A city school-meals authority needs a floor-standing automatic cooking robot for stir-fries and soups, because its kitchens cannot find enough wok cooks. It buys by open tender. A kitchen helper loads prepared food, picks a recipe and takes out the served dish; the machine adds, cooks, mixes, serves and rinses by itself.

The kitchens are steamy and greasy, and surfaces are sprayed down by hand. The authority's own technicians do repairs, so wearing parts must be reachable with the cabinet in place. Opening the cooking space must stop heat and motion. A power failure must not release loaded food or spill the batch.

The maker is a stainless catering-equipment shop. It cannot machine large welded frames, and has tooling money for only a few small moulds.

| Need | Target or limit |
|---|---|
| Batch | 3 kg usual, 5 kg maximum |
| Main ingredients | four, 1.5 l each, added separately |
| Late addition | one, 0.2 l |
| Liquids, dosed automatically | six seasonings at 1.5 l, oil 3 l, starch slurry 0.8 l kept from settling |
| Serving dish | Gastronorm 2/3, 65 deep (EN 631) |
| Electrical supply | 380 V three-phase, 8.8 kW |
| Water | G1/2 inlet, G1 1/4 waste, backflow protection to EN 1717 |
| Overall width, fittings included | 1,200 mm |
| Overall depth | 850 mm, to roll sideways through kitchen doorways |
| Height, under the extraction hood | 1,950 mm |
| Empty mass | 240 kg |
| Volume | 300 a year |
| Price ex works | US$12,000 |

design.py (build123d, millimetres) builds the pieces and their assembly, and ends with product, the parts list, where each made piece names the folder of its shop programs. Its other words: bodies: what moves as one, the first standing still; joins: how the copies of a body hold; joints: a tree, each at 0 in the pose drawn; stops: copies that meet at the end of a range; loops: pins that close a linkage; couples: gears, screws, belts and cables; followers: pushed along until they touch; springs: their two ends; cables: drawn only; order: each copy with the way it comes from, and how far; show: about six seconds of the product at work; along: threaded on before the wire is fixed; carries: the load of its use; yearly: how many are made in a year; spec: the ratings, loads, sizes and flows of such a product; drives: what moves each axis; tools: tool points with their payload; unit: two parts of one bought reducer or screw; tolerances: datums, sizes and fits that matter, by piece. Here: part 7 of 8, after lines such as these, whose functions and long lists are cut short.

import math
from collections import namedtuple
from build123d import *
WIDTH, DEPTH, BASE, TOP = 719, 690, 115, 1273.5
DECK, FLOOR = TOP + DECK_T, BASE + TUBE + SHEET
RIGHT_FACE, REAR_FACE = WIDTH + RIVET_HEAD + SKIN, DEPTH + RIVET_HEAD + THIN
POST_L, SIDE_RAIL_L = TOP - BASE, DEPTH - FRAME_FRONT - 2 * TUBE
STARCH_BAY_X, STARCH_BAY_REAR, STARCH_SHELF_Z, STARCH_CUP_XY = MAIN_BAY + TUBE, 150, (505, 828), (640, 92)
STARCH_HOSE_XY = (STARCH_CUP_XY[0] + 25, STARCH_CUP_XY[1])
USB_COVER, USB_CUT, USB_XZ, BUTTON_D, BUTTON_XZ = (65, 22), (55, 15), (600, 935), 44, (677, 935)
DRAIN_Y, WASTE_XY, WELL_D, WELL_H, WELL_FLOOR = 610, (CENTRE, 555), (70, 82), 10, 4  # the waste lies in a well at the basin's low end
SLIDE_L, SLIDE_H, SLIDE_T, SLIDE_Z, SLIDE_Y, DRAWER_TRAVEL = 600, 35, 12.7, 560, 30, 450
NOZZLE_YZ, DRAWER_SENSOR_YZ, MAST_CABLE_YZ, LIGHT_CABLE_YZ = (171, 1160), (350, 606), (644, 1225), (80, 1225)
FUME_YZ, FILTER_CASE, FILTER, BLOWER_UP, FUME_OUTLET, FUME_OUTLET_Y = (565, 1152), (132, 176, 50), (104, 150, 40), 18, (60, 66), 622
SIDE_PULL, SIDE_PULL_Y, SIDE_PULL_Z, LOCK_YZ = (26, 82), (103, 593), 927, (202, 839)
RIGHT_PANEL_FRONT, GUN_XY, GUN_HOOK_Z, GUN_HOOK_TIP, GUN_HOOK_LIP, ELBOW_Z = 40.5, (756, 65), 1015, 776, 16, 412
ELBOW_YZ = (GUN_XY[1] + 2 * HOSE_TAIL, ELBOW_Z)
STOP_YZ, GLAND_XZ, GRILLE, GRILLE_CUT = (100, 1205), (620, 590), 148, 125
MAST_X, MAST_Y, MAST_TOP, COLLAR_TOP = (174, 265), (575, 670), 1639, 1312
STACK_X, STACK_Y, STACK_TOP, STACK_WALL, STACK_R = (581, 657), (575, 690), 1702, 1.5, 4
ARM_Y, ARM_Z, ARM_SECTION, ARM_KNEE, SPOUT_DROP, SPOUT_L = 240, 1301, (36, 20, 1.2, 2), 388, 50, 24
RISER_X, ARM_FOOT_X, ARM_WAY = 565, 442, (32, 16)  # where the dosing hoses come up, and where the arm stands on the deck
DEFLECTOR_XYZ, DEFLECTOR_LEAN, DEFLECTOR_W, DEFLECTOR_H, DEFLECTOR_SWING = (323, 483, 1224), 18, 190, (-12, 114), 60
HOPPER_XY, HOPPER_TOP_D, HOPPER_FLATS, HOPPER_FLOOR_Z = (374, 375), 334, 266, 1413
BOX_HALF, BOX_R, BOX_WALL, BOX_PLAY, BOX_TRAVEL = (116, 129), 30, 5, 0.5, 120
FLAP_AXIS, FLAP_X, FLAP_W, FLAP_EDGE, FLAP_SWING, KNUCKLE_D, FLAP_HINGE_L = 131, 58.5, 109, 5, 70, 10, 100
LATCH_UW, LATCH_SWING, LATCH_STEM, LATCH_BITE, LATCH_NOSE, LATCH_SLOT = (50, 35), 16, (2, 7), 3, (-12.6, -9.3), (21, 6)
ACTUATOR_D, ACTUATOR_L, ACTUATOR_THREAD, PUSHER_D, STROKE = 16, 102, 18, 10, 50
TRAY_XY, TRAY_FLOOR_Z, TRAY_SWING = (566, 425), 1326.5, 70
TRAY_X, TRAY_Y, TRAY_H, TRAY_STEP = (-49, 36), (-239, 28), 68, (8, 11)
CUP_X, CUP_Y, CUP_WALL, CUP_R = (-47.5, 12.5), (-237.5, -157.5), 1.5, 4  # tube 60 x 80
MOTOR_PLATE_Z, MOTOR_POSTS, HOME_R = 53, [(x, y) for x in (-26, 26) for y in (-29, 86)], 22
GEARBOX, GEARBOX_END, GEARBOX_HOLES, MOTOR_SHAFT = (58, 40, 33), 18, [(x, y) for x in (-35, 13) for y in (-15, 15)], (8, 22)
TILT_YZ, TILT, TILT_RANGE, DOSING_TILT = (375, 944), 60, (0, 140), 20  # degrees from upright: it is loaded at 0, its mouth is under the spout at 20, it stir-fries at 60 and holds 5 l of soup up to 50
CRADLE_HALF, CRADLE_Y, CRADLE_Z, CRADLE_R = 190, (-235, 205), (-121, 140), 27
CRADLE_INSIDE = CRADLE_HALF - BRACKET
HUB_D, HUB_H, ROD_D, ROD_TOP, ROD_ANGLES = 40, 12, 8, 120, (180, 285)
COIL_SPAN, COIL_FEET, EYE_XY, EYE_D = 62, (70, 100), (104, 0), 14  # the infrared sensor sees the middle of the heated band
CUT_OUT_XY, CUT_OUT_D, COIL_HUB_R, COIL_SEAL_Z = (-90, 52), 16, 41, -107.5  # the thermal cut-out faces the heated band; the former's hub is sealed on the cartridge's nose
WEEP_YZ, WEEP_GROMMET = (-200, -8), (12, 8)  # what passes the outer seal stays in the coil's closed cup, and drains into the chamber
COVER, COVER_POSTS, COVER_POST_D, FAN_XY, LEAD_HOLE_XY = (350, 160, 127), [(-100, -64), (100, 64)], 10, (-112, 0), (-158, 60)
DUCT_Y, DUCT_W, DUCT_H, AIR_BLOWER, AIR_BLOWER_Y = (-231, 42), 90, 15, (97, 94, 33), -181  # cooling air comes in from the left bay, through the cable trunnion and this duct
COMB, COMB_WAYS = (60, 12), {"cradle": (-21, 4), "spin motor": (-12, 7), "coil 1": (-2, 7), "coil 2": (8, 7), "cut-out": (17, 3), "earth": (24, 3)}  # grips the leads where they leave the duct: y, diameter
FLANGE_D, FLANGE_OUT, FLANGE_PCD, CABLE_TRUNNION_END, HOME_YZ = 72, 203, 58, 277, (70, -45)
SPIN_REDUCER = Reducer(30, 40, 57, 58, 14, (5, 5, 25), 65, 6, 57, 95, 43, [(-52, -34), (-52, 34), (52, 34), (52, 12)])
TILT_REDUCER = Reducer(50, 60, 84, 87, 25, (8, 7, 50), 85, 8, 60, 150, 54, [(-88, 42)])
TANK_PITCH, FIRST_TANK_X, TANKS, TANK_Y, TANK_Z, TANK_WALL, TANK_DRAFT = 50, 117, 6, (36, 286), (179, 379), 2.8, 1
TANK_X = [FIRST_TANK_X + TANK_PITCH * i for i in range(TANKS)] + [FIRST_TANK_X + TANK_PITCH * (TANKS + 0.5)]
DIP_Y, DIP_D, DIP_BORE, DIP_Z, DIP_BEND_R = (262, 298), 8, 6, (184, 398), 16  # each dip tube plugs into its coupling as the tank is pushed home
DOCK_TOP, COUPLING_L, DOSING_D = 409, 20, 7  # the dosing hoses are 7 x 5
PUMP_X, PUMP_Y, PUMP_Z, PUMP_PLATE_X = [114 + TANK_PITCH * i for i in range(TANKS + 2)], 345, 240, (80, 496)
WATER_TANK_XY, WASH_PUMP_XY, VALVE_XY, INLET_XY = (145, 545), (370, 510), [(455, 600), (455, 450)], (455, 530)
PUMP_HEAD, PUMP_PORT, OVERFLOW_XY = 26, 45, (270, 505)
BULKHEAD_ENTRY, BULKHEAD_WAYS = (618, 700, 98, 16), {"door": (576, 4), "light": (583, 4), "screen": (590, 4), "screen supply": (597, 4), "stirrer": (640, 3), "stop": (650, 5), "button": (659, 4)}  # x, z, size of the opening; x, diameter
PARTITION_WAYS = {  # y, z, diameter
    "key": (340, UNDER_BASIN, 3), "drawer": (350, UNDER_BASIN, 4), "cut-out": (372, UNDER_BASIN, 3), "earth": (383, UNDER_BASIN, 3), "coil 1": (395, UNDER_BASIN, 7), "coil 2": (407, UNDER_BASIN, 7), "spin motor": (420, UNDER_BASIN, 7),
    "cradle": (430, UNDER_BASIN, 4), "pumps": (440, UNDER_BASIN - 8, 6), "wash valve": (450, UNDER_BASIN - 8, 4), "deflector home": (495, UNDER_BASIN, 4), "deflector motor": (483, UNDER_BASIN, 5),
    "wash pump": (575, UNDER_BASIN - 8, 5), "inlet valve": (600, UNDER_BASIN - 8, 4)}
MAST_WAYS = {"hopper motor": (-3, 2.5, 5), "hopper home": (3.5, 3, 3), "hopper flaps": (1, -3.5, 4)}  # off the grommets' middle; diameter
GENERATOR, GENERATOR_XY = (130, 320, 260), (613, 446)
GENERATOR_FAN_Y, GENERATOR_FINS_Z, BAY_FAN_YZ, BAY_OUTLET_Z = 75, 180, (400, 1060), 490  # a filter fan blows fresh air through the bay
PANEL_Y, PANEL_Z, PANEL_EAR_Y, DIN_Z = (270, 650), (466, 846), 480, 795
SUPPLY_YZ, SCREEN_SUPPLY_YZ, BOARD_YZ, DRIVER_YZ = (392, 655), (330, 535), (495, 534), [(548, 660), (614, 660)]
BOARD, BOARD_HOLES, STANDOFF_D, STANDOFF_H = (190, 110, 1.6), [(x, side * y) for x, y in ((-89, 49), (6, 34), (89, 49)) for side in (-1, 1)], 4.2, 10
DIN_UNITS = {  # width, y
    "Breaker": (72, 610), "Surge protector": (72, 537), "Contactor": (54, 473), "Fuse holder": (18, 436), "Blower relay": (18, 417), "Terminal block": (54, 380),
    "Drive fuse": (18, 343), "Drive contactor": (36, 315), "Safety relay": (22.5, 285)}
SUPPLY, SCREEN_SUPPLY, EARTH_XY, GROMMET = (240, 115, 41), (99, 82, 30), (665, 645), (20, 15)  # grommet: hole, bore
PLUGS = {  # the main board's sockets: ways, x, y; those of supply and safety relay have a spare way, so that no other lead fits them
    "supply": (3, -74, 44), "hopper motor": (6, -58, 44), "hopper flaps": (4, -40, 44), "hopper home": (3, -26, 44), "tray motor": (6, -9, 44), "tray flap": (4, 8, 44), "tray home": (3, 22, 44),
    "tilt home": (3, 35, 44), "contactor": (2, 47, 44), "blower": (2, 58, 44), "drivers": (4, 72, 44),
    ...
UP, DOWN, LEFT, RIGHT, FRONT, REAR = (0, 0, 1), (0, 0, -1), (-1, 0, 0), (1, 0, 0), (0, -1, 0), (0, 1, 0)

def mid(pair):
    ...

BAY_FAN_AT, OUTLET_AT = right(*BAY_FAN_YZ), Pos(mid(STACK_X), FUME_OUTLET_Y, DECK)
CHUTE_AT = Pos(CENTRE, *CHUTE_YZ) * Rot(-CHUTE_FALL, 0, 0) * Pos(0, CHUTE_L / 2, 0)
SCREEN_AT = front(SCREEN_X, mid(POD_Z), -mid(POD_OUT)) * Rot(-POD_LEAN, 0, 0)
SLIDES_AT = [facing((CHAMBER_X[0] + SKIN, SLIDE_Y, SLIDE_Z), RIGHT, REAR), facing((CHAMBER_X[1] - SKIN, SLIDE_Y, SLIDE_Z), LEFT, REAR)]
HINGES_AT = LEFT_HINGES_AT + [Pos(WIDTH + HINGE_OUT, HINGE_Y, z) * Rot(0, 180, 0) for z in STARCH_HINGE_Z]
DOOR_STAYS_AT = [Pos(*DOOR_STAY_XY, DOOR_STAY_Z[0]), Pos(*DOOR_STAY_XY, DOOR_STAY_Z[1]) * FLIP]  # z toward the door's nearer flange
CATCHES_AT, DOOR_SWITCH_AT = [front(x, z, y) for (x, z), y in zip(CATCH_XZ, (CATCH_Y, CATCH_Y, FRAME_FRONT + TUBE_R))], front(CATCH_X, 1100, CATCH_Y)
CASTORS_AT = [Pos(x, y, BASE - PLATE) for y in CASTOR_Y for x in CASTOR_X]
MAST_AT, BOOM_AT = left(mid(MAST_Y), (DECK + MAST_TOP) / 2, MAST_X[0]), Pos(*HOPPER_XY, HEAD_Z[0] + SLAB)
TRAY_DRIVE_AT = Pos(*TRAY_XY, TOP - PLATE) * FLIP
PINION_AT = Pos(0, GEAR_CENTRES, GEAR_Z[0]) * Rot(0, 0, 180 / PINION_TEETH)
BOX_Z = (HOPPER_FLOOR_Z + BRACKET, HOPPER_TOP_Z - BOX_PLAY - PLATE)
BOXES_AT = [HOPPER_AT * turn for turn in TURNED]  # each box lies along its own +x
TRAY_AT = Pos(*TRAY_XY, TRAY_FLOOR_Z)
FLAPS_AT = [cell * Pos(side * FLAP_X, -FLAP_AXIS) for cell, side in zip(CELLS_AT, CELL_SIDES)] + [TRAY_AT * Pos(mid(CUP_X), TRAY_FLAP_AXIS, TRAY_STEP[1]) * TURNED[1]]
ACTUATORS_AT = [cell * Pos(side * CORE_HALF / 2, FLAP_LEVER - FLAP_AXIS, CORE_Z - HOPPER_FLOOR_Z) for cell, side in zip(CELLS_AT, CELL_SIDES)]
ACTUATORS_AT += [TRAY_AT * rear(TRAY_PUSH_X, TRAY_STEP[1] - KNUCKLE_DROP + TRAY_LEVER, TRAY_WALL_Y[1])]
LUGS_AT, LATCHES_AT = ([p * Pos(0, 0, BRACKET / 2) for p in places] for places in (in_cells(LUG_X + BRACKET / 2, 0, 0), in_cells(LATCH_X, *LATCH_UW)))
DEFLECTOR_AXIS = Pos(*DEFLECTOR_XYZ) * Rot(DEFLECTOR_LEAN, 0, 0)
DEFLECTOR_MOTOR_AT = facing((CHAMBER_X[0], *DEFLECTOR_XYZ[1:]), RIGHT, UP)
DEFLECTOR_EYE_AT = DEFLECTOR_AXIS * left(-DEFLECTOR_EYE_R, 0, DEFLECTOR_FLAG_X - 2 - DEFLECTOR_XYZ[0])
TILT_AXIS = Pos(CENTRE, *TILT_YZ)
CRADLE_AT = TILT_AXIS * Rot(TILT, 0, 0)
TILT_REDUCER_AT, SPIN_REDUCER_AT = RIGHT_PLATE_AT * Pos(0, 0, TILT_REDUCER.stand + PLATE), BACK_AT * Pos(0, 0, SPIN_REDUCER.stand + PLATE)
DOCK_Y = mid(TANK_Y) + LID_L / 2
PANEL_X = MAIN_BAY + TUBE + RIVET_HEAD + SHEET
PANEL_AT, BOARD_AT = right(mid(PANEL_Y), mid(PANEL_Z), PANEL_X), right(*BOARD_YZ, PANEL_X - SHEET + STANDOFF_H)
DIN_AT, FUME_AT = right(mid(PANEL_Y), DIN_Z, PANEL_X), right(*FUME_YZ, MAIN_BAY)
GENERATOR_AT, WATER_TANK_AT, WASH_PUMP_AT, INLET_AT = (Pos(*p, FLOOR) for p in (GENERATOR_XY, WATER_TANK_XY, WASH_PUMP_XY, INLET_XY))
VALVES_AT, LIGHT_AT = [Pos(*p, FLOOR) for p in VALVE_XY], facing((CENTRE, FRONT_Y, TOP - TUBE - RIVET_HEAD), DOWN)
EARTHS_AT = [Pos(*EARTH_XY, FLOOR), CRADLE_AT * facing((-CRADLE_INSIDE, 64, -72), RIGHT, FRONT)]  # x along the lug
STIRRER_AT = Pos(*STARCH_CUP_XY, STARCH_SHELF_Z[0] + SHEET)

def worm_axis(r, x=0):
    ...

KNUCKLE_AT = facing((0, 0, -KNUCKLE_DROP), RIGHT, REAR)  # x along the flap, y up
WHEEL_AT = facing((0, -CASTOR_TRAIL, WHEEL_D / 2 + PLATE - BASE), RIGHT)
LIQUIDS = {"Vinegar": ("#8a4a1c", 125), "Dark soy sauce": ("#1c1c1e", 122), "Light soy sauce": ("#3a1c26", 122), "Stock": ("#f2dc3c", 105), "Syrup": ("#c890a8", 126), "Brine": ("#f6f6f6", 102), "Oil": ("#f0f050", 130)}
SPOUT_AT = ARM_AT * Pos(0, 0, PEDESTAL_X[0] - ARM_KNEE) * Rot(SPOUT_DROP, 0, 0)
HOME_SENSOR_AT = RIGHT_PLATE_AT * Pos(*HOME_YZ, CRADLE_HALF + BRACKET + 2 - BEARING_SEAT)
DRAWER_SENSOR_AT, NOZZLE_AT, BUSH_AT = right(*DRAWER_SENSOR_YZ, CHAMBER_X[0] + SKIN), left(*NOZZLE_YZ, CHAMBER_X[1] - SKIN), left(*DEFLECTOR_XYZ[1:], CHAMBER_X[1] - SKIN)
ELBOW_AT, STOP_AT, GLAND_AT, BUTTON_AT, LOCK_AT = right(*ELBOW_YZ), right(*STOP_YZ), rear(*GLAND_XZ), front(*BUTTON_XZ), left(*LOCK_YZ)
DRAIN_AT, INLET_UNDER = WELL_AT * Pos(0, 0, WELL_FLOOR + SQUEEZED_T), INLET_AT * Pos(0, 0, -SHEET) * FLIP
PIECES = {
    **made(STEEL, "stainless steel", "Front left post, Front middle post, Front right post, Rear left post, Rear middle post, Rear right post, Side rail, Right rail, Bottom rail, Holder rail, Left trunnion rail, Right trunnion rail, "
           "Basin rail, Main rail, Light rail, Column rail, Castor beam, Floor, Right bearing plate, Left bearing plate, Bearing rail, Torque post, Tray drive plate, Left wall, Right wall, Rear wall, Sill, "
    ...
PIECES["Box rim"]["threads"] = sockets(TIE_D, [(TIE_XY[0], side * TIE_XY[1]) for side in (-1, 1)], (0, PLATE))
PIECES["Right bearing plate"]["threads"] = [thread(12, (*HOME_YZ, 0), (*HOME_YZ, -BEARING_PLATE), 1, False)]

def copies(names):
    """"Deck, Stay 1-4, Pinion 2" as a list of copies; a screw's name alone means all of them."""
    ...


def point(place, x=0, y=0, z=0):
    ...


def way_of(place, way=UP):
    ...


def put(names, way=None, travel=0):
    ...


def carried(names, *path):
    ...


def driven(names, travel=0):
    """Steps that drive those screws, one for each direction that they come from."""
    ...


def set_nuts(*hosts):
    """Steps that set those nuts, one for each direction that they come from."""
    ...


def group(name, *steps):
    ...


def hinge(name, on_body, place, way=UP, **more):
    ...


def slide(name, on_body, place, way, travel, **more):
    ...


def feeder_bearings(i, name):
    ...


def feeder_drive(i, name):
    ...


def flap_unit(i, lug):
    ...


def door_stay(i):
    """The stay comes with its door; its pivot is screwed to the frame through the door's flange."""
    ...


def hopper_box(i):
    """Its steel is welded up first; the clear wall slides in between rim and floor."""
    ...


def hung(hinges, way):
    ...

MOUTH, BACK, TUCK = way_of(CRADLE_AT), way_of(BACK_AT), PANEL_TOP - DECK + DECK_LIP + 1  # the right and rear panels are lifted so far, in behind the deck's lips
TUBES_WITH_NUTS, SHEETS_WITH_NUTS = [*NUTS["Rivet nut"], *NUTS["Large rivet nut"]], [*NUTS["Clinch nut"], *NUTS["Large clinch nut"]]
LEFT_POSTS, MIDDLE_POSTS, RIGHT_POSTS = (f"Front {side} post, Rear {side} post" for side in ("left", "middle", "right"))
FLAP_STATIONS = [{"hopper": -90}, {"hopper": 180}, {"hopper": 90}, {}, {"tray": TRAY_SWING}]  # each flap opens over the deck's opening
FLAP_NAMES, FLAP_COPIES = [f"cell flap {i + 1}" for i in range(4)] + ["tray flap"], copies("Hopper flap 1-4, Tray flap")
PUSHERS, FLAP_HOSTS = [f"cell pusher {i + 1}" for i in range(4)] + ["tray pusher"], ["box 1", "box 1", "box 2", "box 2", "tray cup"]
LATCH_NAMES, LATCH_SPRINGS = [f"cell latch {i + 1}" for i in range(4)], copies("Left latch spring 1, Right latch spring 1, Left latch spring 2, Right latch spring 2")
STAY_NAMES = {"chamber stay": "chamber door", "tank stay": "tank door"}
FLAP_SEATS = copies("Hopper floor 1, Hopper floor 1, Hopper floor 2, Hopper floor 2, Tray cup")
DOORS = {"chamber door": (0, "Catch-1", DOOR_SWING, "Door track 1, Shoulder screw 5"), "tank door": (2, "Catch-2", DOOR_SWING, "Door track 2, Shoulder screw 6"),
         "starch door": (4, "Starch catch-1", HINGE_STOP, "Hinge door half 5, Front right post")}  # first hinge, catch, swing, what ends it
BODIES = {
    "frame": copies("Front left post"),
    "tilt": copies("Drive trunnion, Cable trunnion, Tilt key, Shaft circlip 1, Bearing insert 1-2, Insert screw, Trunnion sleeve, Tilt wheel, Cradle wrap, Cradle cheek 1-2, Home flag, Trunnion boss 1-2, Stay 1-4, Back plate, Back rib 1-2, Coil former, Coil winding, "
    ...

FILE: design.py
JOINTS = [
    hinge("tilt", "frame", TILT_AXIS, RIGHT, range=[a - TILT for a in TILT_RANGE]),
    hinge("tilt worm", "frame", TILT_REDUCER_AT * worm_axis(TILT_REDUCER)),
    hinge("spin", "tilt", CRADLE_AT),
    hinge("spin worm", "tilt", SPIN_REDUCER_AT * worm_axis(SPIN_REDUCER)),
    hinge("hopper", "frame", BOOM_AT, range=[-180, 180]),
    hinge("hopper pinion", "frame", BOOM_AT * PINION_AT),
    hinge("tray", "frame", TRAY_DRIVE_AT, range=[0, TRAY_SWING]),
    hinge("tray pinion", "frame", TRAY_DRIVE_AT * PINION_AT),
    hinge("deflector", "frame", DEFLECTOR_AXIS, RIGHT, range=[0, DEFLECTOR_SWING]),
    # The boxes, the cup and the grease filter are taken out by hand; each box when the hopper has turned it to the front
    *[slide(f"box {i}", "hopper", box * Pos(0, 0, BOX_Z[1]), RIGHT, BOX_TRAVEL, after={"hopper": turn}, comes_out=True, holds_by="hand") for i, box, turn in zip((1, 2), BOXES_AT, (-90, 90))],
    slide("tray cup", "tray", TRAY_AT * Pos(mid(CUP_X), mid(CUP_Y), TRAY_H), UP, TRAY_H, comes_out=True, holds_by="hand"),
    slide("filter", "frame", FUME_AT, DOWN, FILTER[2] + 5, after={"tilt": 90 - TILT}, comes_out=True, holds_by="hand"),
    # An actuator pushes a cell's latch aside and its flap open; their springs shut both as the rod goes back
    *[slide(name, "hopper" if i < 4 else "tray", ACTUATORS_AT[i], DOWN, STROKE, after=FLAP_STATIONS[i]) for i, name in enumerate(PUSHERS)],
    *[hinge(name, FLAP_HOSTS[i], FLAPS_AT[i] * KNUCKLE_AT, DOWN, range=[0, FLAP_SWING], after=FLAP_STATIONS[i]) for i, name in enumerate(FLAP_NAMES)],
    *[hinge(name, FLAP_HOSTS[i], LATCHES_AT[i], range=[0, LATCH_SWING], after=FLAP_STATIONS[i]) for i, name in enumerate(LATCH_NAMES)],
    # Doors and drawer are moved by hand; magnetic catches and the slides' detents hold them shut
    *[hinge(name, "frame", HINGES_AT[first], DOWN, range=[0, swing], holds_by="hand") for name, (first, catch, swing, stop) in DOORS.items()],
    *[hinge(name, "frame", place) for name, place in zip(STAY_NAMES, DOOR_STAYS_AT)],
    slide("drawer", "frame", SLIDES_AT[0], LEFT, DRAWER_TRAVEL, holds_by="hand"),
    *[joint for i, c in enumerate(CASTORS_AT, 1) for joint in (hinge(f"castor {i}", "frame", c), hinge(f"wheel {i}", f"castor {i}", c * WHEEL_AT))],
]

STOPS = [
    *[{"joint": name, "at": 0, "between": [FLAP_COPIES[i], FLAP_SEATS[i]]} for i, name in enumerate(FLAP_NAMES)],
    *[{"joint": name, "at": 0, "between": copies(f"Flap latch {i}, Latch pin {i}")} for i, name in enumerate(LATCH_NAMES, 1)],
    *[{"joint": name, "at": end, "between": copies(f"Actuator rod {i}, Flap actuator {i}")} for i, name in enumerate(PUSHERS, 1) for end in (0, STROKE)],
    *[{"joint": name, "at": 0, "between": copies(pair)} for name, pair in (("box 1", "Long divider 1, Core wall 1"), ("box 2", "Long divider 2, Core wall 2"), ("tray cup", "Cup rim, Tray left wall"), ("filter", "Filter cassette, Right wall"))],
    *[stop for name, (first, catch, swing, ends) in DOORS.items() for stop in ({"joint": name, "at": 0, "between": [f"Strike-{first // 2 + 1}", catch]},
                                                                         {"joint": name, "at": swing, "between": copies(ends)})],
    *[{"joint": "drawer", "at": end, "between": copies("Slide inner 1, Slide outer 1")} for end in (0, DRAWER_TRAVEL)],
]

ORDER = [
    # The frame, chamber and deck are welded up
    put("Front left post"), put("Main rail 1", RIGHT, 20), put("Bottom rail", REAR, 20), put("Front middle post, Rear left post", UP, 40), put("Main rail 2", DOWN, 40), put("Side rail 2", DOWN, 40), put("Rear middle post", UP, 40),
    put("Column rail 1-2", DOWN, 40), put(RIGHT_POSTS, RIGHT, 20), put("Right rail 1", DOWN, 40), put("Castor beam 1-2", DOWN, 20), put("Weld nut 1-4", UP, 40), group("floor", put("Floor"), *set_nuts("Floor-1")), put("@floor", UP, POST_L), put("Tank rack, Tank dock, Partition", UP, POST_L), put("Tank divider 1-8", UP, POST_L),
    put("Main rail 3-4", UP, 820), put("Basin rail, Right trunnion rail, Side rail 4", RIGHT, 250), put("Holder rail, Left trunnion rail, Side rail 3, Side rail 1", LEFT, 40),
    put("Right bearing plate", RIGHT, 200), put("Torque post", RIGHT, 20), put("Bearing rail 1-2", RIGHT, 20), put("Left bearing plate", RIGHT, 20), put("Left wall, Right wall", UP, 790), put("Basin", UP, 840), put("Drain well", DOWN, 20),
    put("Rear wall, Sill", UP, 790), put("Drip tray", RIGHT, 220), carried("Chute pin 1-2", (20, 0, 0), (0, -90, 0)), carried("Chute pin 3-4", (-20, 0, 0), (0, -90, 0)), put("Bulkhead", RIGHT, 230),
    put("Lower shelf", UP, 780), put("Starch liner", UP, 780), put("Upper shelf", UP, 460), group("tab", put("Catch tab"), *set_nuts("Catch tab-1")), put("@tab", FRONT, 35), put("Earth stud", UP, 20),
    put("Side rail 5-6, Right rail 2", UP, 40), put("Light rail, Main rail 5-6, Column rail 3-4", UP, 40), put("Tray drive plate", UP, 20), put("Deck", UP, 20),
    put("Rim rail 1-2, Fume stack, Pedestal, Arm foot", UP, 20), group("mast", put("Mast"), *set_nuts("Mast-1")), put("@mast", UP, 20), put("Rim bar 1-2, Hub collar", UP, 20), carried("Mast side", (0, 0, 3), (20, 0, 0)), put("Mast collar", LEFT, 100), put("Foot cheek 1-2", RIGHT, 20), put("Foot wrap", RIGHT, 20),
    put("Housing cheek 1-2", UP, 50), put("Housing wrap", UP, 130), put("Arm sleeve", LEFT, 20), put("Nozzle arm", LEFT, 40), put("Spout", LEFT, 30),
    group("column", put("Column front"), put("Pod cheek 1-2", FRONT, 20), put("Pod", FRONT, 50)), put("@column", FRONT, 50), put("Column strip", REAR, 20), put("Front rail, Door stay bracket 1-2", FRONT, 20),
    *set_nuts(*TUBES_WITH_NUTS), put("Castor stem 1-4, Castor fork 1-4, Castor wheel 1-4", DOWN, 25),
    # Controls in the column
    put("Screen case, Display", way_of(SCREEN_AT), 40), carried("Screen screw", [10 * v for v in way_of(SCREEN_AT, DOWN)], (0, 110, 0), (160, 0, 0)), put("USB port", FRONT, 25), put("Button body, Button ring, Button cap", FRONT, 25), carried("Button nut 1", (0, 19.5, 0), (-40, 0, 0)),
    put("Catch 1-2, Starch catch, Door switch", FRONT, 15),
    # Pumps and water
    put("Tank coupling 1-7", FRONT, 25), put("Lock nut 5-11", REAR, 25), put("Bulkhead entry", FRONT, 10), put("Partition entry", RIGHT, 10), put("Liner plug", RIGHT, 10),
    group("pumps", put("Pump plate"), *set_nuts("Pump plate-1"), put("Pump body 1-8, Pump rotor 1-8, Pump cover 1-8", FRONT, 70), *driven("Pump screw")), put("@pumps", REAR, 390), *driven("Floor screw 17-18"),
    put("Drain seal", UP, 80), carried("Drain", [140 * v for v in way_of(DRAIN_AT)], (0, -670, 0)), put("Drain nut", way_of(DRAIN_AT, DOWN), 55), put("Water valve 2, Wash pump, Water tank", REAR, 300), put("Pressure reducer", UP, 30), put("Inlet nut", DOWN, 25), put("Water valve 1", REAR, 130),
    put("Generator", RIGHT, 180), *driven("Floor screw 1-16", 275), put("Earth lug", UP, 20), put("Earth nut", UP, 20),
    # Fittings of the chamber
    put("Light strip", DOWN, 20), *driven("Light screw"), put("Grommet 1, Light grommet", RIGHT, 10), put("Sensor grommet, Drip valve", LEFT, 10), put("Grommet 2", DOWN, 10), put("Sheet grommet", REAR, 10), put("Starch grommet", UP, 10),
    put("Drawer sensor", RIGHT, 40), put("Sensor nut", LEFT, 40),
    group("blower", put("Fume filter, Fume blower"), put("Blower gasket", UP, 10), put("Filter gasket", LEFT, 10)), carried("@blower", (2, 0, 0), (0, 0, -29.4), (230, 0, 0)), *driven("Fume fan screw"), put("Filter cassette", LEFT, 60),
    put("Deflector bush", LEFT, 15), put("Button nut 3", RIGHT, 40), put("Gear motor 3, Gear motor shaft 3", LEFT, 100), carried("Deflector motor screw", (60, 0, 0), (0, 0, -30), (0, -520, 0)), put("Deflector shaft", RIGHT, 650), *driven("Deflector grub screw"),
    put("Deflector home sensor", LEFT, 100), put("Lock nut 3", LEFT, 80), put("Lock nut 4", RIGHT, 30), put("Deflector", FRONT, 30), carried("Deflector flag", (0, -30, 0), (0, 0, -40), (0, -480, 0)), *driven("Deflector screw"),
    # Secondary tray
    group("tray", put("Tray floor"), put("Tray hub", DOWN, 15), put("Lid post 1-4", UP, 10), put("Cup wall, Tray partition", UP, 10), put("Tray left wall", LEFT, 10), put("Tray right wall", RIGHT, 10), put("Tray rear end", REAR, 10),
          put("Tray end", FRONT, 10), carried("Flap actuator 5, Actuator rod 5", (0, 20, 0), (0, 0, 50)), put("Feeder spindle 2", DOWN, 10), *driven("Neck screw 5-8")),
    put("Hub seal", UP, 15), *feeder_bearings(2, "tray"), put("@tray", UP, 120),  # drawn home by a bolt through its spindle, against a tube on the last inner ring
    put("Small grommet 3", UP, 60), put("Tray gasket", UP, 10), put("Tray lid", UP, 10), *driven("Tray lid screw"), *feeder_drive(2, "tray"),
    flap_unit(4, "Flap tail"), group("cup", put("Tray cup"), put("Cup rim", UP, 10), put("Cup guide", DOWN, 10), put("@flap 5", DOWN, 60)), put("@cup", UP, 80),
    # Drawer and starch module
    group("drawer", put("Dish tray"), put("Drawer flag", UP, 10), put("Drawer front", FRONT, 30), put("Drawer pull", FRONT, 25), put("Drip strip 2", REAR, 20), put("Drawer seal 1-2", REAR, 30), put("Switch tag 2", LEFT, 10),
          put("Slide outer 1, Slide inner 1", LEFT, 10), put("Slide outer 2, Slide inner 2", RIGHT, 10), *driven("Slide screw 7-10"), put("Dish", UP, 70)),
    put("@drawer", FRONT, 640), *driven("Slide screw 1-6", 240),
    carried("Starch stirrer", (0, 0, 10), (0, -150, 0)), *driven("Stirrer base screw"), group("beaker", put("Starch cup"), put("Starch lid", UP, 10)), carried("@beaker", (0, 0, 10), (0, -150, 0)),
    # Electrical plate
    group("electrics", put("Electrical plate"), *set_nuts("Electrical plate-1"), put("Standoff 1-6, Power supply, Screen supply, Motor driver 1-2, DIN rail", RIGHT, 15), *driven("Supply screw, Screen supply screw, Driver screw, Rail screw"),
          put("Main board", RIGHT, 10), *driven("Board screw"), put("Breaker, Surge protector, Contactor, Fuse holder, Blower relay, Terminal block, Drive fuse, Drive contactor, Safety relay", RIGHT, 15)), put("@electrics", RIGHT, 200), *driven("Panel screw"),
    # Tilting unit
    group("spin bearings", put("Spin cartridge"), put("Spin seal", BACK, 55), put("Spin outer ring 1, Spin inner ring 1", BACK, 45), put("Spin spacer", BACK, 35), put("Spin inner spacer", BACK, 35), put("Spin outer ring 2, Spin inner ring 2", BACK, 15), put("Spin retainer", BACK, 10)),
    group("spindle", put("Pot spindle"), put("Claw pin 1-2, Stirrer pin", MOUTH, 25)),
    group("spin drive", put("Spin reducer plate"), put("Spin post 1-4", MOUTH, 10), put("Spin reducer, Spin motor, Spin worm, Spin wheel, Rotation sensor", BACK, 15), *driven("Spin reducer screw")),
    group("back", put("Back plate"), put("Back rib 1-2", BACK, 10), *set_nuts("Back plate-1"), put("@spin bearings", BACK, 25), *driven("Spin cartridge screw"), put("Cover post 1-2", BACK, 15), *driven("Cover screw 3-4"), put("@spindle", MOUTH, 140), put("Shaft circlip 2", BACK, 75),
          put("Spin key", RIGHT, 20), put("Stay 1-4", MOUTH, 20), *driven("Stay screw 5-8"), put("Infrared sensor, Plate grommet, Weep grommet, Drain valve 1-2, Cover seal", BACK, 15), put("Lock nut 2", BACK, 35),
          put("Coil fan", BACK, 20), *driven("Fan screw"), put("@spin drive", BACK, 110), *driven("Spin plate screw")),
    group("pot", put("Pot"), put("Pot base", BACK, 10)),
    group("coil", put("Coil former, Coil winding, Coil insulation, Glass bowl, Sight window, Thermal cut-out"), put("Coil seal", BACK, 15)),  # it goes in and out through the housing's mouth
    group("stirrer", put("Stirrer hub"), *[put(f"Stirring rod {i + 1}", way_of(CRADLE_AT * Rot(0, 0, a), RIGHT), 15) for i, a in enumerate(ROD_ANGLES)],
          *[put(f"Stirring blade {i + 1}", way_of(CRADLE_AT * Rot(0, 0, a), REAR), 10) for i, a in enumerate(ROD_ANGLES)]),
    group("duct", put("Air duct"), *set_nuts("Air duct-1"), put("Cable comb", LEFT, 15)), group("cover", put("Drive cover"), put("Air valve 1-2", BACK, 10)),
    group("cradle", put("Cradle wrap"), *set_nuts("Cradle wrap-1"), put("Cradle cheek 1", RIGHT, 10), put("Cradle cheek 2", LEFT, 10), put("Trunnion boss 1, Home flag", RIGHT, 25), put("Trunnion boss 2", LEFT, 15),
          put("@duct", RIGHT, 20), put("Air blower", RIGHT, 5), *driven("Air blower screw"), put("Earth stud 2", RIGHT, 20), put("Earth lug 2", RIGHT, 20), put("Earth nut 2", RIGHT, 20), put("@back", BACK, 270),
          *driven("Stay screw 1-4, Cheek screw"), put("@cover", BACK, 130), *driven("Cover screw 1-2"), put("@coil", MOUTH, 270), *driven("Coil screw"), put("Outer seal", MOUTH, 10), put("Press plate", MOUTH, 10), *driven("Press plate screw"),
          put("@pot", MOUTH, 250), put("Bottom seal", MOUTH, 290), put("Pressing block", MOUTH, 290), put("@stirrer", MOUTH, 280), put("Spring washer", MOUTH, 270), *driven("Stirrer screw")),
    put("@cradle", FRONT, 650),  # on its fixture, until the trunnions are in
    put("Drive trunnion", RIGHT, 260), put("Cable trunnion", LEFT, 110), *driven("Trunnion screw"), put("Wall seal 1", RIGHT, 180), put("Wall seal 2", LEFT, 90), put("Tilt home sensor", RIGHT, 60), put("Lock nut 1", RIGHT, 40),
    put("Tilt bearing 1, Bearing insert 1", RIGHT, 160), put("Tilt bearing 2, Bearing insert 2", LEFT, 70), *driven("Tilt bearing screw, Insert screw"), put("Trunnion sleeve", LEFT, 100), put("Tilt key", MOUTH, 10),
    put("Wash nozzle", LEFT, 20), put("Fitting nut 3", RIGHT, 20), carried("Pour chute", [16 * v for v in way_of(CHUTE_AT)], (0, 0, 60), (0, -160, 0)),
    group("tilt drive", put("Torque arm"), put("Torque bush, Torque sleeve", RIGHT, 15), put("Tilt reducer, Tilt motor, Tilt worm, Tilt wheel", RIGHT, 15), *driven("Tilt reducer screw")),
    put("@tilt drive", RIGHT, 200), put("Shaft circlip 1", RIGHT, 15), *driven("Torque arm screw"),
    # Boom and hopper
    put("Boom", UP, 20), *driven("Mast screw"), *feeder_bearings(1, "hopper"),
    *hopper_box(1), *hopper_box(2),
    group("carrier", put("Hopper core"), put("Core wall 1-2", UP, 10), put("Core end 1-2", UP, 160), put("Window plate 1", FRONT, 10), put("Window plate 2", REAR, 10), put("Hanger 1, Hanger 3", FRONT, 10), put("Hanger 2, Hanger 4", REAR, 10),
          put("Box rail 1-4, Box magnet 1-2", UP, 50), put("Flap actuator 1-4, Actuator rod 1-4", UP, 200)),
    group("hopper", put("Hopper top"), put("Feeder spindle 1", UP, 10), *driven("Neck screw 1-4"), put("@carrier", DOWN, 10), *driven("Hanger screw")),
    carried("@hopper", (0, 0, -60), (0, -400, 0)), *feeder_drive(1, "hopper"), put("@box 1", RIGHT, BOX_TRAVEL + 20), put("@box 2", LEFT, BOX_TRAVEL + 20),
    group("head", put("Head wrap"), put("Head left cheek", LEFT, 10), put("Head right cheek", RIGHT, 10), put("Cap cheek 1-2", LEFT, 10), put("Cap wrap", UP, 60)), put("@head", UP, 120), *driven("Head screw"),
    group("bin", put("Bin floor"), put("Bin side 1-3", UP, 10), put("Bin end 1-4", UP, 90), put("Bin lid", UP, 10)), put("@bin", UP, 20),
    # Tanks, panels and doors
    *[step for i, (vessel, lid, content) in enumerate(zip(copies("Tank 1-6, Oil tank"), copies("Tank lid 1-6, Oil tank lid"), LIQUIDS), 1) for step in (
        group(f"lid {i}", {"put": [lid]}, put(f"Dip tube {i}", UP, 205), put(f"Lid tab {i}", UP, 10)), group(f"tank {i}", {"put": [vessel]}, put(content, UP, 200), put(f"@lid {i}", UP, 200)), carried(f"@tank {i}", (0, -20, 0), (0, 0, 1), (0, -280, 0)))],
    group("left side", put("Left panel"), put("Shield cheek 1-2, Holder block, Side pull 1-2, Panel lock", LEFT, 35), put("Fitting nut 1", RIGHT, 35), put("Shield", LEFT, 55), put("Holder plate", LEFT, 10),
          put("Guard post 1-4", UP, 10), put("Guard ring", UP, 10)), put("@left side", LEFT, 40), *driven("Left panel screw", 40), put("Sauce vessel", UP, 130),
    group("right side", put("Right panel"), put("Intake duct", LEFT, 10), put("Gun hook", RIGHT, 10), put("Intake seal", LEFT, 10), put("Emergency stop, Vent grille 1-2, Bay fan", RIGHT, 45), put("Button nut 2", LEFT, 45), carried("Wash gun", (0, 0, GUN_HOOK_LIP), (50, 0, 0)), put("Coil hose, Hose elbow", RIGHT, 50), put("Fitting nut 2", LEFT, 20)),
    carried("@right side", (0, 0, -TUCK), (50, 0, 0)), *driven("Right panel screw"),
    group("rear side", put("Rear panel"), put("Exhaust duct", FRONT, 10), put("Exhaust seal", FRONT, 10), put("Mains gland, Vent grille 3-4", REAR, 25), put("Gland nut", FRONT, 15)),
    carried("@rear side", (0, 0, -TUCK), (0, 95, 0)), *driven("Rear panel screw"),
    group("chamber door", put("Chamber door"), put("Strike 1, Drip strip 1, Door track 1", REAR, 30), hung("1-2", LEFT), *door_stay(1), put("Chamber glass, Door seal, Switch tag 1", REAR, 30)),
    put("@chamber door", FRONT, 45), put("Shoulder screw 7", UP, 25),
    group("tank door", put("Tank door"), put("Strike 2, Door track 2", REAR, 30), hung("3-4", LEFT), *door_stay(2), put("Window gasket", REAR, 30), put("Tank glass", REAR, 30)),
    put("@tank door", FRONT, 45), put("Shoulder screw 8", DOWN, 25),
    group("starch door", put("Starch door"), put("Strike 3", REAR, 30), put("Starch pull", FRONT, 20), hung("5-6", RIGHT), put("Starch glass", REAR, 30)), put("@starch door", FRONT, 45),
]

LEAD, SIGNAL, EARTH, WATER_HOSE, DOSING_HOSE = "black rubber", "grey plastic", "#a8c020 plastic", "#3070c0 plastic", "white plastic"
LEFT_BAY_X, PLUG_X, TERMINAL_X = 52, BOARD_AT.position.X + BOARD[2] + 8, PANEL_X + 42
DIN_TOP, DIN_BOTTOM, GENERATOR_TOP = DIN_Z + 42, DIN_Z - 42, FLOOR + GENERATOR[2]


def cable(d, finish, *way):
    """A cable or hose through those corners, each bent at 3.1 diameters; a body's name among them puts the rest on that body."""
    body, run = "frame", []
    for corner in way:
        if isinstance(corner, str):
            body = corner
        else:
            run.append((body, Vector(*corner)))
    ways = [(b - a).normalized() for (_, a), (_, b) in zip(run, run[1:])]
    through = [(*run[0], ways[0])]
    for (body, corner), before, after in zip(run[1:], ways, ways[1:]):
        back = 3.1 * d * math.tan(math.radians(before.get_angle(after)) / 2)
        through += [(body, corner - before * back, before), (body, corner + after * back, after)][:2 if back > 0.01 else 1]
    return {"d": d, "finish": finish, "through": [[body, [round(v, 2) for v in p], [round(v, 4) for v in w]] for body, p, w in [*through, (*run[-1], ways[-1])]]}


def from_board(plug, d, lane, *way):
    """A cable from its socket on the main board, straight out to its lane in the right bay, and on."""
    y, z = point(BOARD_AT, *PLUGS[plug][1:])[1:]
    return cable(d, SIGNAL, (PLUG_X, y, z), (lane, y, z), *way)


def to_wet_bay(name, lane, x=LEFT_BAY_X):
    """Through its hole in the partition's membrane, and on under the basin."""
    y, z, d = PARTITION_WAYS[name]
    return (lane, y, z), (x, y, z)


def to_front(name, y=300):
    """Through its hole in the bulkhead's membrane."""
    x, z = BULKHEAD_WAYS[name][0], BULKHEAD_ENTRY[1]
    return (x, y, z), (x, 205, z)


def front_lead(name, *way):
    x, d = BULKHEAD_WAYS[name]
    return from_board(name, d, x, *to_front(name), *way)

def at_din(name, lane, dy=0, row=-32):
    """Into a terminal on the face of a unit on the rail."""
    y = DIN_UNITS[name][1] + dy
    return (lane, y, DIN_Z + row), (PANEL_X + 52, y, DIN_Z + row)


def into_cradle(name, lane, z):
    """Up the left bay, out under the shield, through the hollow trunnion (so far off its axis) and the duct, and out by the comb."""
    y, comb_y, x = PARTITION_WAYS[name][0], COMB_WAYS[name][0], COMB[1] / 2 - CRADLE_INSIDE
    _, y0, z0 = point(CRADLE_AT, 0, 0.6 * comb_y, z)
    out = -10 + 0.3 * (z0 - TILT_YZ[1])
    return (*to_wet_bay(name, lane), (LEFT_BAY_X, y, 690), (LEFT_BAY_X, y0, 745), (out, y0, 800), (out, y0, z0), (40, y0, z0), "tilt", *in_cradle((x, 0.6 * comb_y, z), (x, comb_y, -32)))


def below_comb(name, z, *points):
    return in_cradle((COMB[1] / 2 - CRADLE_INSIDE, COMB_WAYS[name][0], z), *points)


def in_cradle(*points):
    return [point(CRADLE_AT, *p) for p in points]


def up_the_mast(name, lane, *way):
    """From the board through the two grommets, up the mast and over into the head."""
    dy, dz, d = MAST_WAYS[name]
    y, z, x = MAST_CABLE_YZ[0] + dy, MAST_CABLE_YZ[1] + dz, mid(MAST_X) + dz
    return from_board(name, d, lane, (lane, y, 680), (lane, y, 1030), (555 + dz, y, 1085), (555 + dz, y, z), (x, y, z), (x, y, 1400), (x, mid(MAST_Y) + dy, 1500), (x, mid(MAST_Y) + dy, 1665 - dz),
                      (365 - dy, mid(MAST_Y) + dy, 1665 - dz), *way)


def bridge(d, x, ya, yb, z, rise):
    return cable(d, LEAD, (x, ya, z), (x, ya, z + rise), (x, yb, z + rise), (x, yb, z))


def dosing_hose(i):
    """From a pump, under the basin, up in front of the bulkhead and through the nozzle arm to the spout."""
    x, y, layer, port = PUMP_X[i] + 13, ARM_Y + 7.5 * (i % 4 - 1.5), 3.7 - 7.4 * (i // 4), (PUMP_Y - 14, PUMP_Z + PUMP_PORT)
    return cable(DOSING_D, DOSING_HOSE, (x, *port), (x, port[0], 424 - layer), (x, y, 424 - layer), (RISER_X + layer, y, 424 - layer), (RISER_X + layer, y, ARM_Z + layer), (ARM_KNEE - 0.47 * layer, y, ARM_Z + layer),
                 point(SPOUT_AT, ARM_Y - y, layer, SPOUT_L))


DIN_Y = {name: y for name, (width, y) in DIN_UNITS.items()}
ACTUATOR_ENDS = [point(a, z=ACTUATOR_L) for a in ACTUATORS_AT]
INTAKES = [(x - 13, PUMP_Y - 14) for x in PUMP_X]  # of the pumps: six seasonings, starch, oil
LEAD_Y, HOME_AT = -LEAD_HOLE_XY[1], (TILT_YZ[0] + HOME_YZ[0], TILT_YZ[1] + HOME_YZ[1])
SUPPLY_END, DRIVER_Z = SUPPLY_YZ[0] + SUPPLY[0] / 2 - 8, DRIVER_YZ[0][1] - 39  # where their terminals are

# Supply rails
#   380 V, three phases, 14 A: gland > breaker (20 A, 30 mA) with surge protector > contactor > generator > coil.
#   Earth: gland > earth terminals, which clamp the rail and its plate > a stud on the floor, a stud in the pot's housing, and the supply cables of generator, supplies and blower.
#   230 V, 6 A: breaker > fuse (10 A) > terminals > 24 V supply, 12 V supply, and blower relay > fume blower.
#   24 V, 42 A: supply > drive fuse (32 A) > drive contactor > two motor drivers (15 A peak each; tilt and spin motor with their encoders), and supply > main board (fuse 10 A) > safety relay's supply terminals > bay fan (0.2 A).
#   Safety relay: reads the stop button, the door switch and the drawer switch on two channels each, and the contactors' mirror contacts. It feeds the coils of both contactors and the drivers' enable:
#     with the stop pressed, or the door or the drawer open, nothing heats, moves, doses or sprays by itself.
#   Thermal cut-out in the coil: its own pair runs to the heating contactor, in series with that contactor's coil. It drops the 380 V whatever the controller does, and stays open until the supply is switched off.
#   24 V behind the drive contactor's second pole: on the main board; it feeds the dosing pumps, the chamber's wash valve, the five flap actuators (0.25 A each) and the three bridges (each limited to 1.9 A;
#     hopper, tray and deflector motor with their encoders).
#   Main board outputs: two valves, wash pump, contactor, blower relay, light, stirrer, coil fan with air blower (1 A), button lamp.
#     Inlet valve and wash pump (2.5 A, with its pressure switch) lie ahead of the drive contactor, so that the hand gun works with the door open.
#   Main board inputs: four home sensors, infrared sensor, the safety relay's state and its drawer signal, key switch, button.
#   RS-485: screen, generator, drivers, dosing pumps, flap actuators (which report their position, so that nothing turns with a flap open).
#   12 V, 4.2 A: screen supply > panel computer > USB port. 5 V, 0.5 A: made on the main board, for its controller and the encoders.
CABLES = [
    cable(14, LEAD, (GLAND_XZ[0], DEPTH + 27, GLAND_XZ[1]), (GLAND_XZ[0], 630, GLAND_XZ[1]), (TERMINAL_X + 6, DIN_Y["Breaker"] - 24, 690), (TERMINAL_X + 6, DIN_Y["Breaker"] - 24, DIN_BOTTOM)),
    bridge(5, PANEL_X + 15, DIN_Y["Breaker"], DIN_Y["Surge protector"], DIN_TOP, 17), bridge(5, PANEL_X + 25, DIN_Y["Breaker"] - 15, DIN_Y["Contactor"], DIN_TOP, 17), bridge(4, PANEL_X + 35, DIN_Y["Breaker"] + 15, DIN_Y["Fuse holder"], DIN_TOP, 14),
    cable(11, LEAD, (TERMINAL_X + 6, DIN_Y["Contactor"], DIN_BOTTOM), (TERMINAL_X + 6, DIN_Y["Contactor"], 720), (685, DIN_Y["Contactor"], 650), (685, DIN_Y["Contactor"], 490), (660, DIN_Y["Contactor"], 440), (660, DIN_Y["Contactor"], GENERATOR_TOP)),
    bridge(3, TERMINAL_X + 4, DIN_Y["Fuse holder"], DIN_Y["Terminal block"] + 20, DIN_BOTTOM, -20), bridge(3, PANEL_X + 20, DIN_Y["Blower relay"], DIN_Y["Terminal block"] + 15, DIN_TOP, 10),
    cable(6, LEAD, *at_din("Terminal block", 610, 20)[::-1], (610, SUPPLY_END, 700), (PANEL_X + 16, SUPPLY_END, 700)),
    cable(5, LEAD, *at_din("Terminal block", 605, 8)[::-1], (605, 371, 563), (PANEL_X + 16, 371, 563)),
    cable(4, EARTH, (TERMINAL_X + 6, DIN_Y["Breaker"] - 24, 725), (622, DIN_Y["Breaker"] - 24, 725), (622, DIN_Y["Breaker"] - 24, DIN_Z + 32), *at_din("Terminal block", 622, -20, 32)),
    cable(3, EARTH, *at_din("Terminal block", 624, -8)[::-1], *into_cradle("earth", 624, 2), *below_comb("earth", -72), point(EARTHS_AT[1], 18, 0, 3.75)),
    cable(4, EARTH, *at_din("Terminal block", 645, -20)[::-1], (700, EARTH_XY[1], 600), (700, EARTH_XY[1], FLOOR + 3.75), point(EARTHS_AT[0], 18, 0, 3.75)),
    cable(6, LEAD, *at_din("Blower relay", 667, 0, 32)[::-1], (667, 468, 900), (667, 468, FUME_YZ[1] + BLOWER_UP), (667, FUME_YZ[0] - 40, FUME_YZ[1] + BLOWER_UP)),
    cable(3, "red plastic", *at_din("Safety relay", 695, 7, 32)[::-1], (695, BAY_FAN_YZ[0], 900), point(BAY_FAN_AT, 0, -60, 695 - RIGHT_FACE)),
    # 24 V for the drives, and the safety circuit
    cable(7, "red plastic", (PANEL_X + 16, SUPPLY_END, 660), (616, SUPPLY_END, 660), *at_din("Drive fuse", 616)), bridge(4, PANEL_X + 15, DIN_Y["Drive fuse"], DIN_Y["Drive contactor"], DIN_TOP, 14),
    *[cable(6, "red plastic", *at_din("Drive contactor", lane, dy)[::-1], (lane, y - 14, DRIVER_Z), (PANEL_X + 44, y - 14, DRIVER_Z)) for (y, _), dy, lane in zip(DRIVER_YZ, (12, 4), (626, 634))],
    from_board("supply", 6, 590, (590, SUPPLY_END, 625), (PANEL_X + 16, SUPPLY_END, 625)),
    from_board("drive contactor", 5, 652, *at_din("Drive contactor", 652, -10)), from_board("safety relay", 4, 664, *at_din("Safety relay", 664, 0, 32)),
    bridge(3, PANEL_X + 25, DIN_Y["Safety relay"], DIN_Y["Drive contactor"] - 8, DIN_TOP, 10), bridge(3, PANEL_X + 45, DIN_Y["Safety relay"], DIN_Y["Contactor"] - 18, DIN_TOP, 10),
    cable(5, SIGNAL, *at_din("Safety relay", BULKHEAD_WAYS["stop"][0])[::-1], *to_front("stop", DIN_Y["Safety relay"]), (BULKHEAD_WAYS["stop"][0], *STOP_YZ), (RIGHT_FACE - 42, *STOP_YZ)),
    cable(4, SIGNAL, (BULKHEAD_WAYS["door"][0], DIN_Y["Safety relay"], DIN_BOTTOM), *to_front("door", DIN_Y["Safety relay"]), (573, 205, 900), (550, 110, 1080), point(DOOR_SWITCH_AT, z=-55), point(DOOR_SWITCH_AT, z=-13)),
    cable(4, SIGNAL, *at_din("Safety relay", 606, 8)[::-1], *to_wet_bay("drawer", 606, 20), (20, *DRAWER_SENSOR_YZ), point(DRAWER_SENSOR_AT, z=-36)),
    # Tilting unit
    cable(7, LEAD, (PANEL_X + 44, DRIVER_YZ[0][0] + 14, DRIVER_Z), (610, DRIVER_YZ[0][0] + 14, DRIVER_Z), (610, 630, 740), (610, 630, TILT_YZ[1] - TILT_REDUCER.centres), (610, 601, TILT_YZ[1] - TILT_REDUCER.centres)),
    cable(7, LEAD, (PANEL_X + 44, DRIVER_YZ[1][0] + 14, DRIVER_Z), (598, DRIVER_YZ[1][0] + 14, DRIVER_Z), *into_cradle("spin motor", 598, 5),
          *below_comb("spin motor", -62, (LEAD_HOLE_XY[0], LEAD_Y + 3, -100), (LEAD_HOLE_XY[0], LEAD_Y + 3, -184), (-110, -53, -184), (120, -53, -184), (120, 3.5, -197))),
    *[cable(7, "#d07020 plastic", (GENERATOR_XY[0] - 40, PARTITION_WAYS[name][0], GENERATOR_TOP), *into_cradle(name, GENERATOR_XY[0] - 40, z), *below_comb(name, -75, (-139, COMB_WAYS[name][0], -75))) for name, z in (("coil 1", -3), ("coil 2", 5))],
    from_board("cradle", 4, 606, *into_cradle("cradle", 606, -3), *below_comb("cradle", -56, (LEAD_HOLE_XY[0], LEAD_Y - 4.5, -90), (LEAD_HOLE_XY[0], LEAD_Y - 4.5, -165), (-138, -35, -165), (-138, -35, -146))),
    cable(3, "red plastic", *at_din("Contactor", 658, -18)[::-1], *into_cradle("cut-out", 658, -3), *below_comb("cut-out", -90, (-140, CUT_OUT_XY[1], -102), (CUT_OUT_XY[0] - CUT_OUT_D / 2, CUT_OUT_XY[1], -102))),
    cable(WEEP_GROMMET[1], "grey plastic", "tilt", *in_cradle((0, -161, WEEP_YZ[1]), (0, *WEEP_YZ), (0, WEEP_YZ[0], CRADLE_Z[0] - 6))),  # drains the coil's cup
    cable(3, SIGNAL, "tilt", *in_cradle((LEAD_HOLE_XY[0], LEAD_Y - 4.5, -95), (LEAD_HOLE_XY[0], AIR_BLOWER_Y, -75), (LEAD_HOLE_XY[0], AIR_BLOWER_Y, -AIR_BLOWER[1] / 2))),
    cable(3, SIGNAL, "tilt", *in_cradle((-130, -36, -146), (-130, -36, -160), (-90, -49, -165), (EYE_XY[0], -49, -165), (*EYE_XY, -165), (*EYE_XY, -153))),
    cable(2.5, SIGNAL, "tilt", *in_cradle((100, 3.5, -197), (100, -15, -209), (60, -15, -233), (16, -15, -233))),
    from_board("tilt home", 4, 640, (640, 652, 760), (640, 652, HOME_AT[1]), (557, 652, HOME_AT[1]), (557, *HOME_AT), point(HOME_SENSOR_AT, z=64)),
    # Hopper, tray and deflector
    up_the_mast("hopper motor", 616, (368, 560, 1710), (HOPPER_XY[0], 524, 1710)),
    up_the_mast("hopper home", 622, (345, 540, 1705), (345, 400, 1720), (345, HOPPER_XY[1] - HOME_R, 1728), (HOPPER_XY[0], HOPPER_XY[1] - HOME_R, 1728), (HOPPER_XY[0], HOPPER_XY[1] - HOME_R, 1715.5)),
    up_the_mast("hopper flaps", 628, (402, 540, 1705), (402, HOPPER_XY[1], 1715), (*HOPPER_XY, 1715), (*HOPPER_XY, 1680), "hopper",  # it hangs in a loop in the core, which takes up the twist
                (*HOPPER_XY, 1470), (ACTUATOR_ENDS[0][0], HOPPER_XY[1] - 50, 1470), (ACTUATOR_ENDS[0][0], HOPPER_XY[1] - 50, 1588), (*ACTUATOR_ENDS[0][:2], 1588), ACTUATOR_ENDS[0]),
    *[cable(3, SIGNAL, "hopper", a, (*a[:2], a[2] + 12), (*b[:2], b[2] + 12), b) for a, b in ((ACTUATOR_ENDS[i], ACTUATOR_ENDS[i - 1 if i else 3]) for i in (0, 3, 2))],
    from_board("tray motor", 5, 634, (634, 275, 800), (634, 275, 1100), (634, 283, 1196), (TRAY_XY[0] + 13, 283, 1196)),
    from_board("tray home", 3, 664, (664, TRAY_XY[1] + HOME_R, 1100), (TRAY_XY[0], TRAY_XY[1] + HOME_R, 1150), (TRAY_XY[0], TRAY_XY[1] + HOME_R, 1190.7)),
    from_board("tray flap", 3, 670, (670, TRAY_XY[1], 1100), (*TRAY_XY, 1150), (*TRAY_XY, 1225), "tray", (*TRAY_XY, 1348), (ACTUATOR_ENDS[4][0], TRAY_XY[1] + 20, 1356),
               (ACTUATOR_ENDS[4][0], TRAY_XY[1] + 18, ACTUATOR_ENDS[4][2] + 3), ACTUATOR_ENDS[4]),  # its round plug passes the spindle's bore and is put on under the open lid
    from_board("deflector motor", 5, 586, *to_wet_bay("deflector motor", 586, 56.5), point(DEFLECTOR_MOTOR_AT, GEARBOX_END - GEARBOX[0] - 64, 0, -GEARBOX[2] / 2)),
    from_board("deflector home", 4, 580, *to_wet_bay("deflector home", 580), (LEFT_BAY_X, PARTITION_WAYS["deflector home"][0], 1060), (18, 445, 1130), point(DEFLECTOR_EYE_AT, z=80), point(DEFLECTOR_EYE_AT, z=64)),
    # The rest of the board's leads
    from_board("contactor", 3, 612, *at_din("Contactor", 612, 18)), from_board("blower", 3, 646, *at_din("Blower relay", 646)),
    from_board("drivers", 4, 590, (590, DRIVER_YZ[0][0], DRIVER_Z), (PANEL_X + 44, DRIVER_YZ[0][0], DRIVER_Z)),
    cable(4, SIGNAL, (PANEL_X + 44, DRIVER_YZ[0][0] + 6, DRIVER_Z), (588, DRIVER_YZ[0][0] + 6, DRIVER_Z), (588, DRIVER_YZ[1][0], DRIVER_Z), (PANEL_X + 44, DRIVER_YZ[1][0], DRIVER_Z)),
    from_board("key", 3, 574, *to_wet_bay("key", 574), (LEFT_BAY_X, LOCK_YZ[0], 520), (LEFT_BAY_X, *LOCK_YZ), point(LOCK_AT, z=-30)),
    *[from_board(plug, 4, lane, *to_wet_bay(plug, lane, x), (x, y, FLOOR + 66)) for plug, lane, (x, y) in zip(("inlet valve", "wash valve"), (612, 618), VALVE_XY)],
    from_board("wash pump", 5, 568, *to_wet_bay("wash pump", 568, WASH_PUMP_XY[0]), (WASH_PUMP_XY[0], 590, FLOOR + 46), (WASH_PUMP_XY[0], WASH_PUMP_XY[1] + 55, FLOOR + 46)),
    from_board("pumps", 6, 592, *to_wet_bay("pumps", 592, PUMP_X[-1] + 10), (PUMP_X[-1] + 10, 432, PUMP_Z), (PUMP_X[-1] + 10, PUMP_Y + 62, PUMP_Z)),
    *[cable(4, SIGNAL, (b - 10, PUMP_Y + 62, PUMP_Z), (b - 10, PUMP_Y + 76, PUMP_Z), (a + 10, PUMP_Y + 76, PUMP_Z), (a + 10, PUMP_Y + 62, PUMP_Z)) for a, b in zip(PUMP_X, PUMP_X[1:])],
    from_board("generator", 4, 630, (630, 526, GENERATOR_TOP)),
    front_lead("stirrer", (STARCH_CUP_XY[0], 205, 470), (*STARCH_CUP_XY, 470), point(STIRRER_AT)),
    front_lead("screen", (590, 205, 900), (600, 80, 1070), point(SCREEN_AT, -20, -70, -60), point(SCREEN_AT, -20, -70, -30)),
    cable(4, "red plastic", (PANEL_X + 16, 371, 513), (BULKHEAD_WAYS["screen supply"][0], 371, 513), *to_front("screen supply"), (597, 205, 880), (615, 80, 1060), point(SCREEN_AT, 0, -70, -60), point(SCREEN_AT, 0, -70, -30)),
    cable(4, SIGNAL, (USB_XZ[0], 20, USB_XZ[1]), (USB_XZ[0], 55, USB_XZ[1]), point(SCREEN_AT, -40, -80, -60), point(SCREEN_AT, -40, -80, -30)),
    front_lead("light", (583, 205, 900), (560, *LIGHT_CABLE_YZ), (440, *LIGHT_CABLE_YZ), point(LIGHT_AT, 155, -9, 6)),
    front_lead("button", (659, 205, 880), (BUTTON_XZ[0], 90, BUTTON_XZ[1]), point(BUTTON_AT, z=-20)),
    # Seasonings, starch and water. The main feeds only the break tank, over its air gap; the wash pump feeds the chamber's nozzle and the hand gun
    *[cable(DOSING_D, DOSING_HOSE, (x, DOCK_Y + COUPLING_L, DIP_Z[1]), (x, intake[1], DIP_Z[1]), (x, intake[1], 365), (*intake, 305), (*intake, PUMP_Z + PUMP_PORT)) for x, intake in zip(TANK_X, INTAKES[:TANKS] + INTAKES[-1:])],
    cable(DOSING_D, DOSING_HOSE, (*STARCH_HOSE_XY, STARCH_SHELF_Z[0] + 43), (*STARCH_HOSE_XY, 858), (620, 180, 858), (610, 200, 413), (INTAKES[TANKS][0], 200, 413), (*INTAKES[TANKS], 413), (*INTAKES[TANKS], PUMP_Z + PUMP_PORT)),
    *[dosing_hose(i) for i in range(len(PUMP_X))],
    cable(8, WATER_HOSE, point(INLET_AT, z=70), point(INLET_AT, z=100), (400, 565, FLOOR + 100), (400, VALVE_XY[0][1] - 8, FLOOR + 20), (VALVE_XY[0][0] - 14, VALVE_XY[0][1] - 18, FLOOR + 16)),
    cable(8, WATER_HOSE, (VALVE_XY[0][0] - 14, VALVE_XY[0][1] + 18, FLOOR + 16), (256, VALVE_XY[0][1] + 18, FLOOR + 16), (256, VALVE_XY[0][1] + 18, FLOOR + 200), (WATER_TANK_XY[0] + 85, VALVE_XY[0][1] + 18, FLOOR + 200)),
    cable(12, "grey plastic", (WATER_TANK_XY[0] + 85, OVERFLOW_XY[1], FLOOR + 185), (*OVERFLOW_XY, FLOOR + 185), (*OVERFLOW_XY, BASE)),
    cable(8, WATER_HOSE, (WATER_TANK_XY[0] + 85, 480, FLOOR + 20), (275, 480, FLOOR + 20), (300, WASH_PUMP_XY[1] - 72, FLOOR + 46), (WASH_PUMP_XY[0] - 34, WASH_PUMP_XY[1] - 72, FLOOR + 46)),
    cable(8, WATER_HOSE, (WASH_PUMP_XY[0] + 34, WASH_PUMP_XY[1] - 80, FLOOR + 18), (VALVE_XY[1][0] - 14, WASH_PUMP_XY[1] - 80, FLOOR + 18)),
    cable(8, WATER_HOSE, (VALVE_XY[1][0] + 14, VALVE_XY[1][1] - 20, FLOOR + 16), (508, VALVE_XY[1][1] - 20, FLOOR + 16), (508, NOZZLE_YZ[0], 330), (545, NOZZLE_YZ[0], 450), (545, *NOZZLE_YZ), point(NOZZLE_AT, z=-16)),
    cable(8, WATER_HOSE, point(WASH_PUMP_AT, 15, -65, 80), point(WASH_PUMP_AT, 15, -65, 120), (517, WASH_PUMP_XY[1] - 65, FLOOR + 120), (517, 200, 380), (640, *ELBOW_YZ), point(ELBOW_AT, z=-16)),
    cable(6, "grey plastic", (mid(STACK_X), FUME_YZ[0], FUME_YZ[1] + BLOWER_UP - 70), (mid(STACK_X), FUME_YZ[0], 1081), point(FUME_AT, 0, -72, FILTER_CASE[2])),  # the blower's condensate, over the drip tray
    cable(48, "grey plastic", point(DRAIN_AT, z=-50), point(DRAIN_AT, z=-85), (*WASTE_XY, 190), (*WASTE_XY, BASE - 10)),
]

product = {
    "name": "Automatic cooking robot cabinet",
    "yearly": 300,
    "pieces": PIECES,
    "bodies": BODIES,
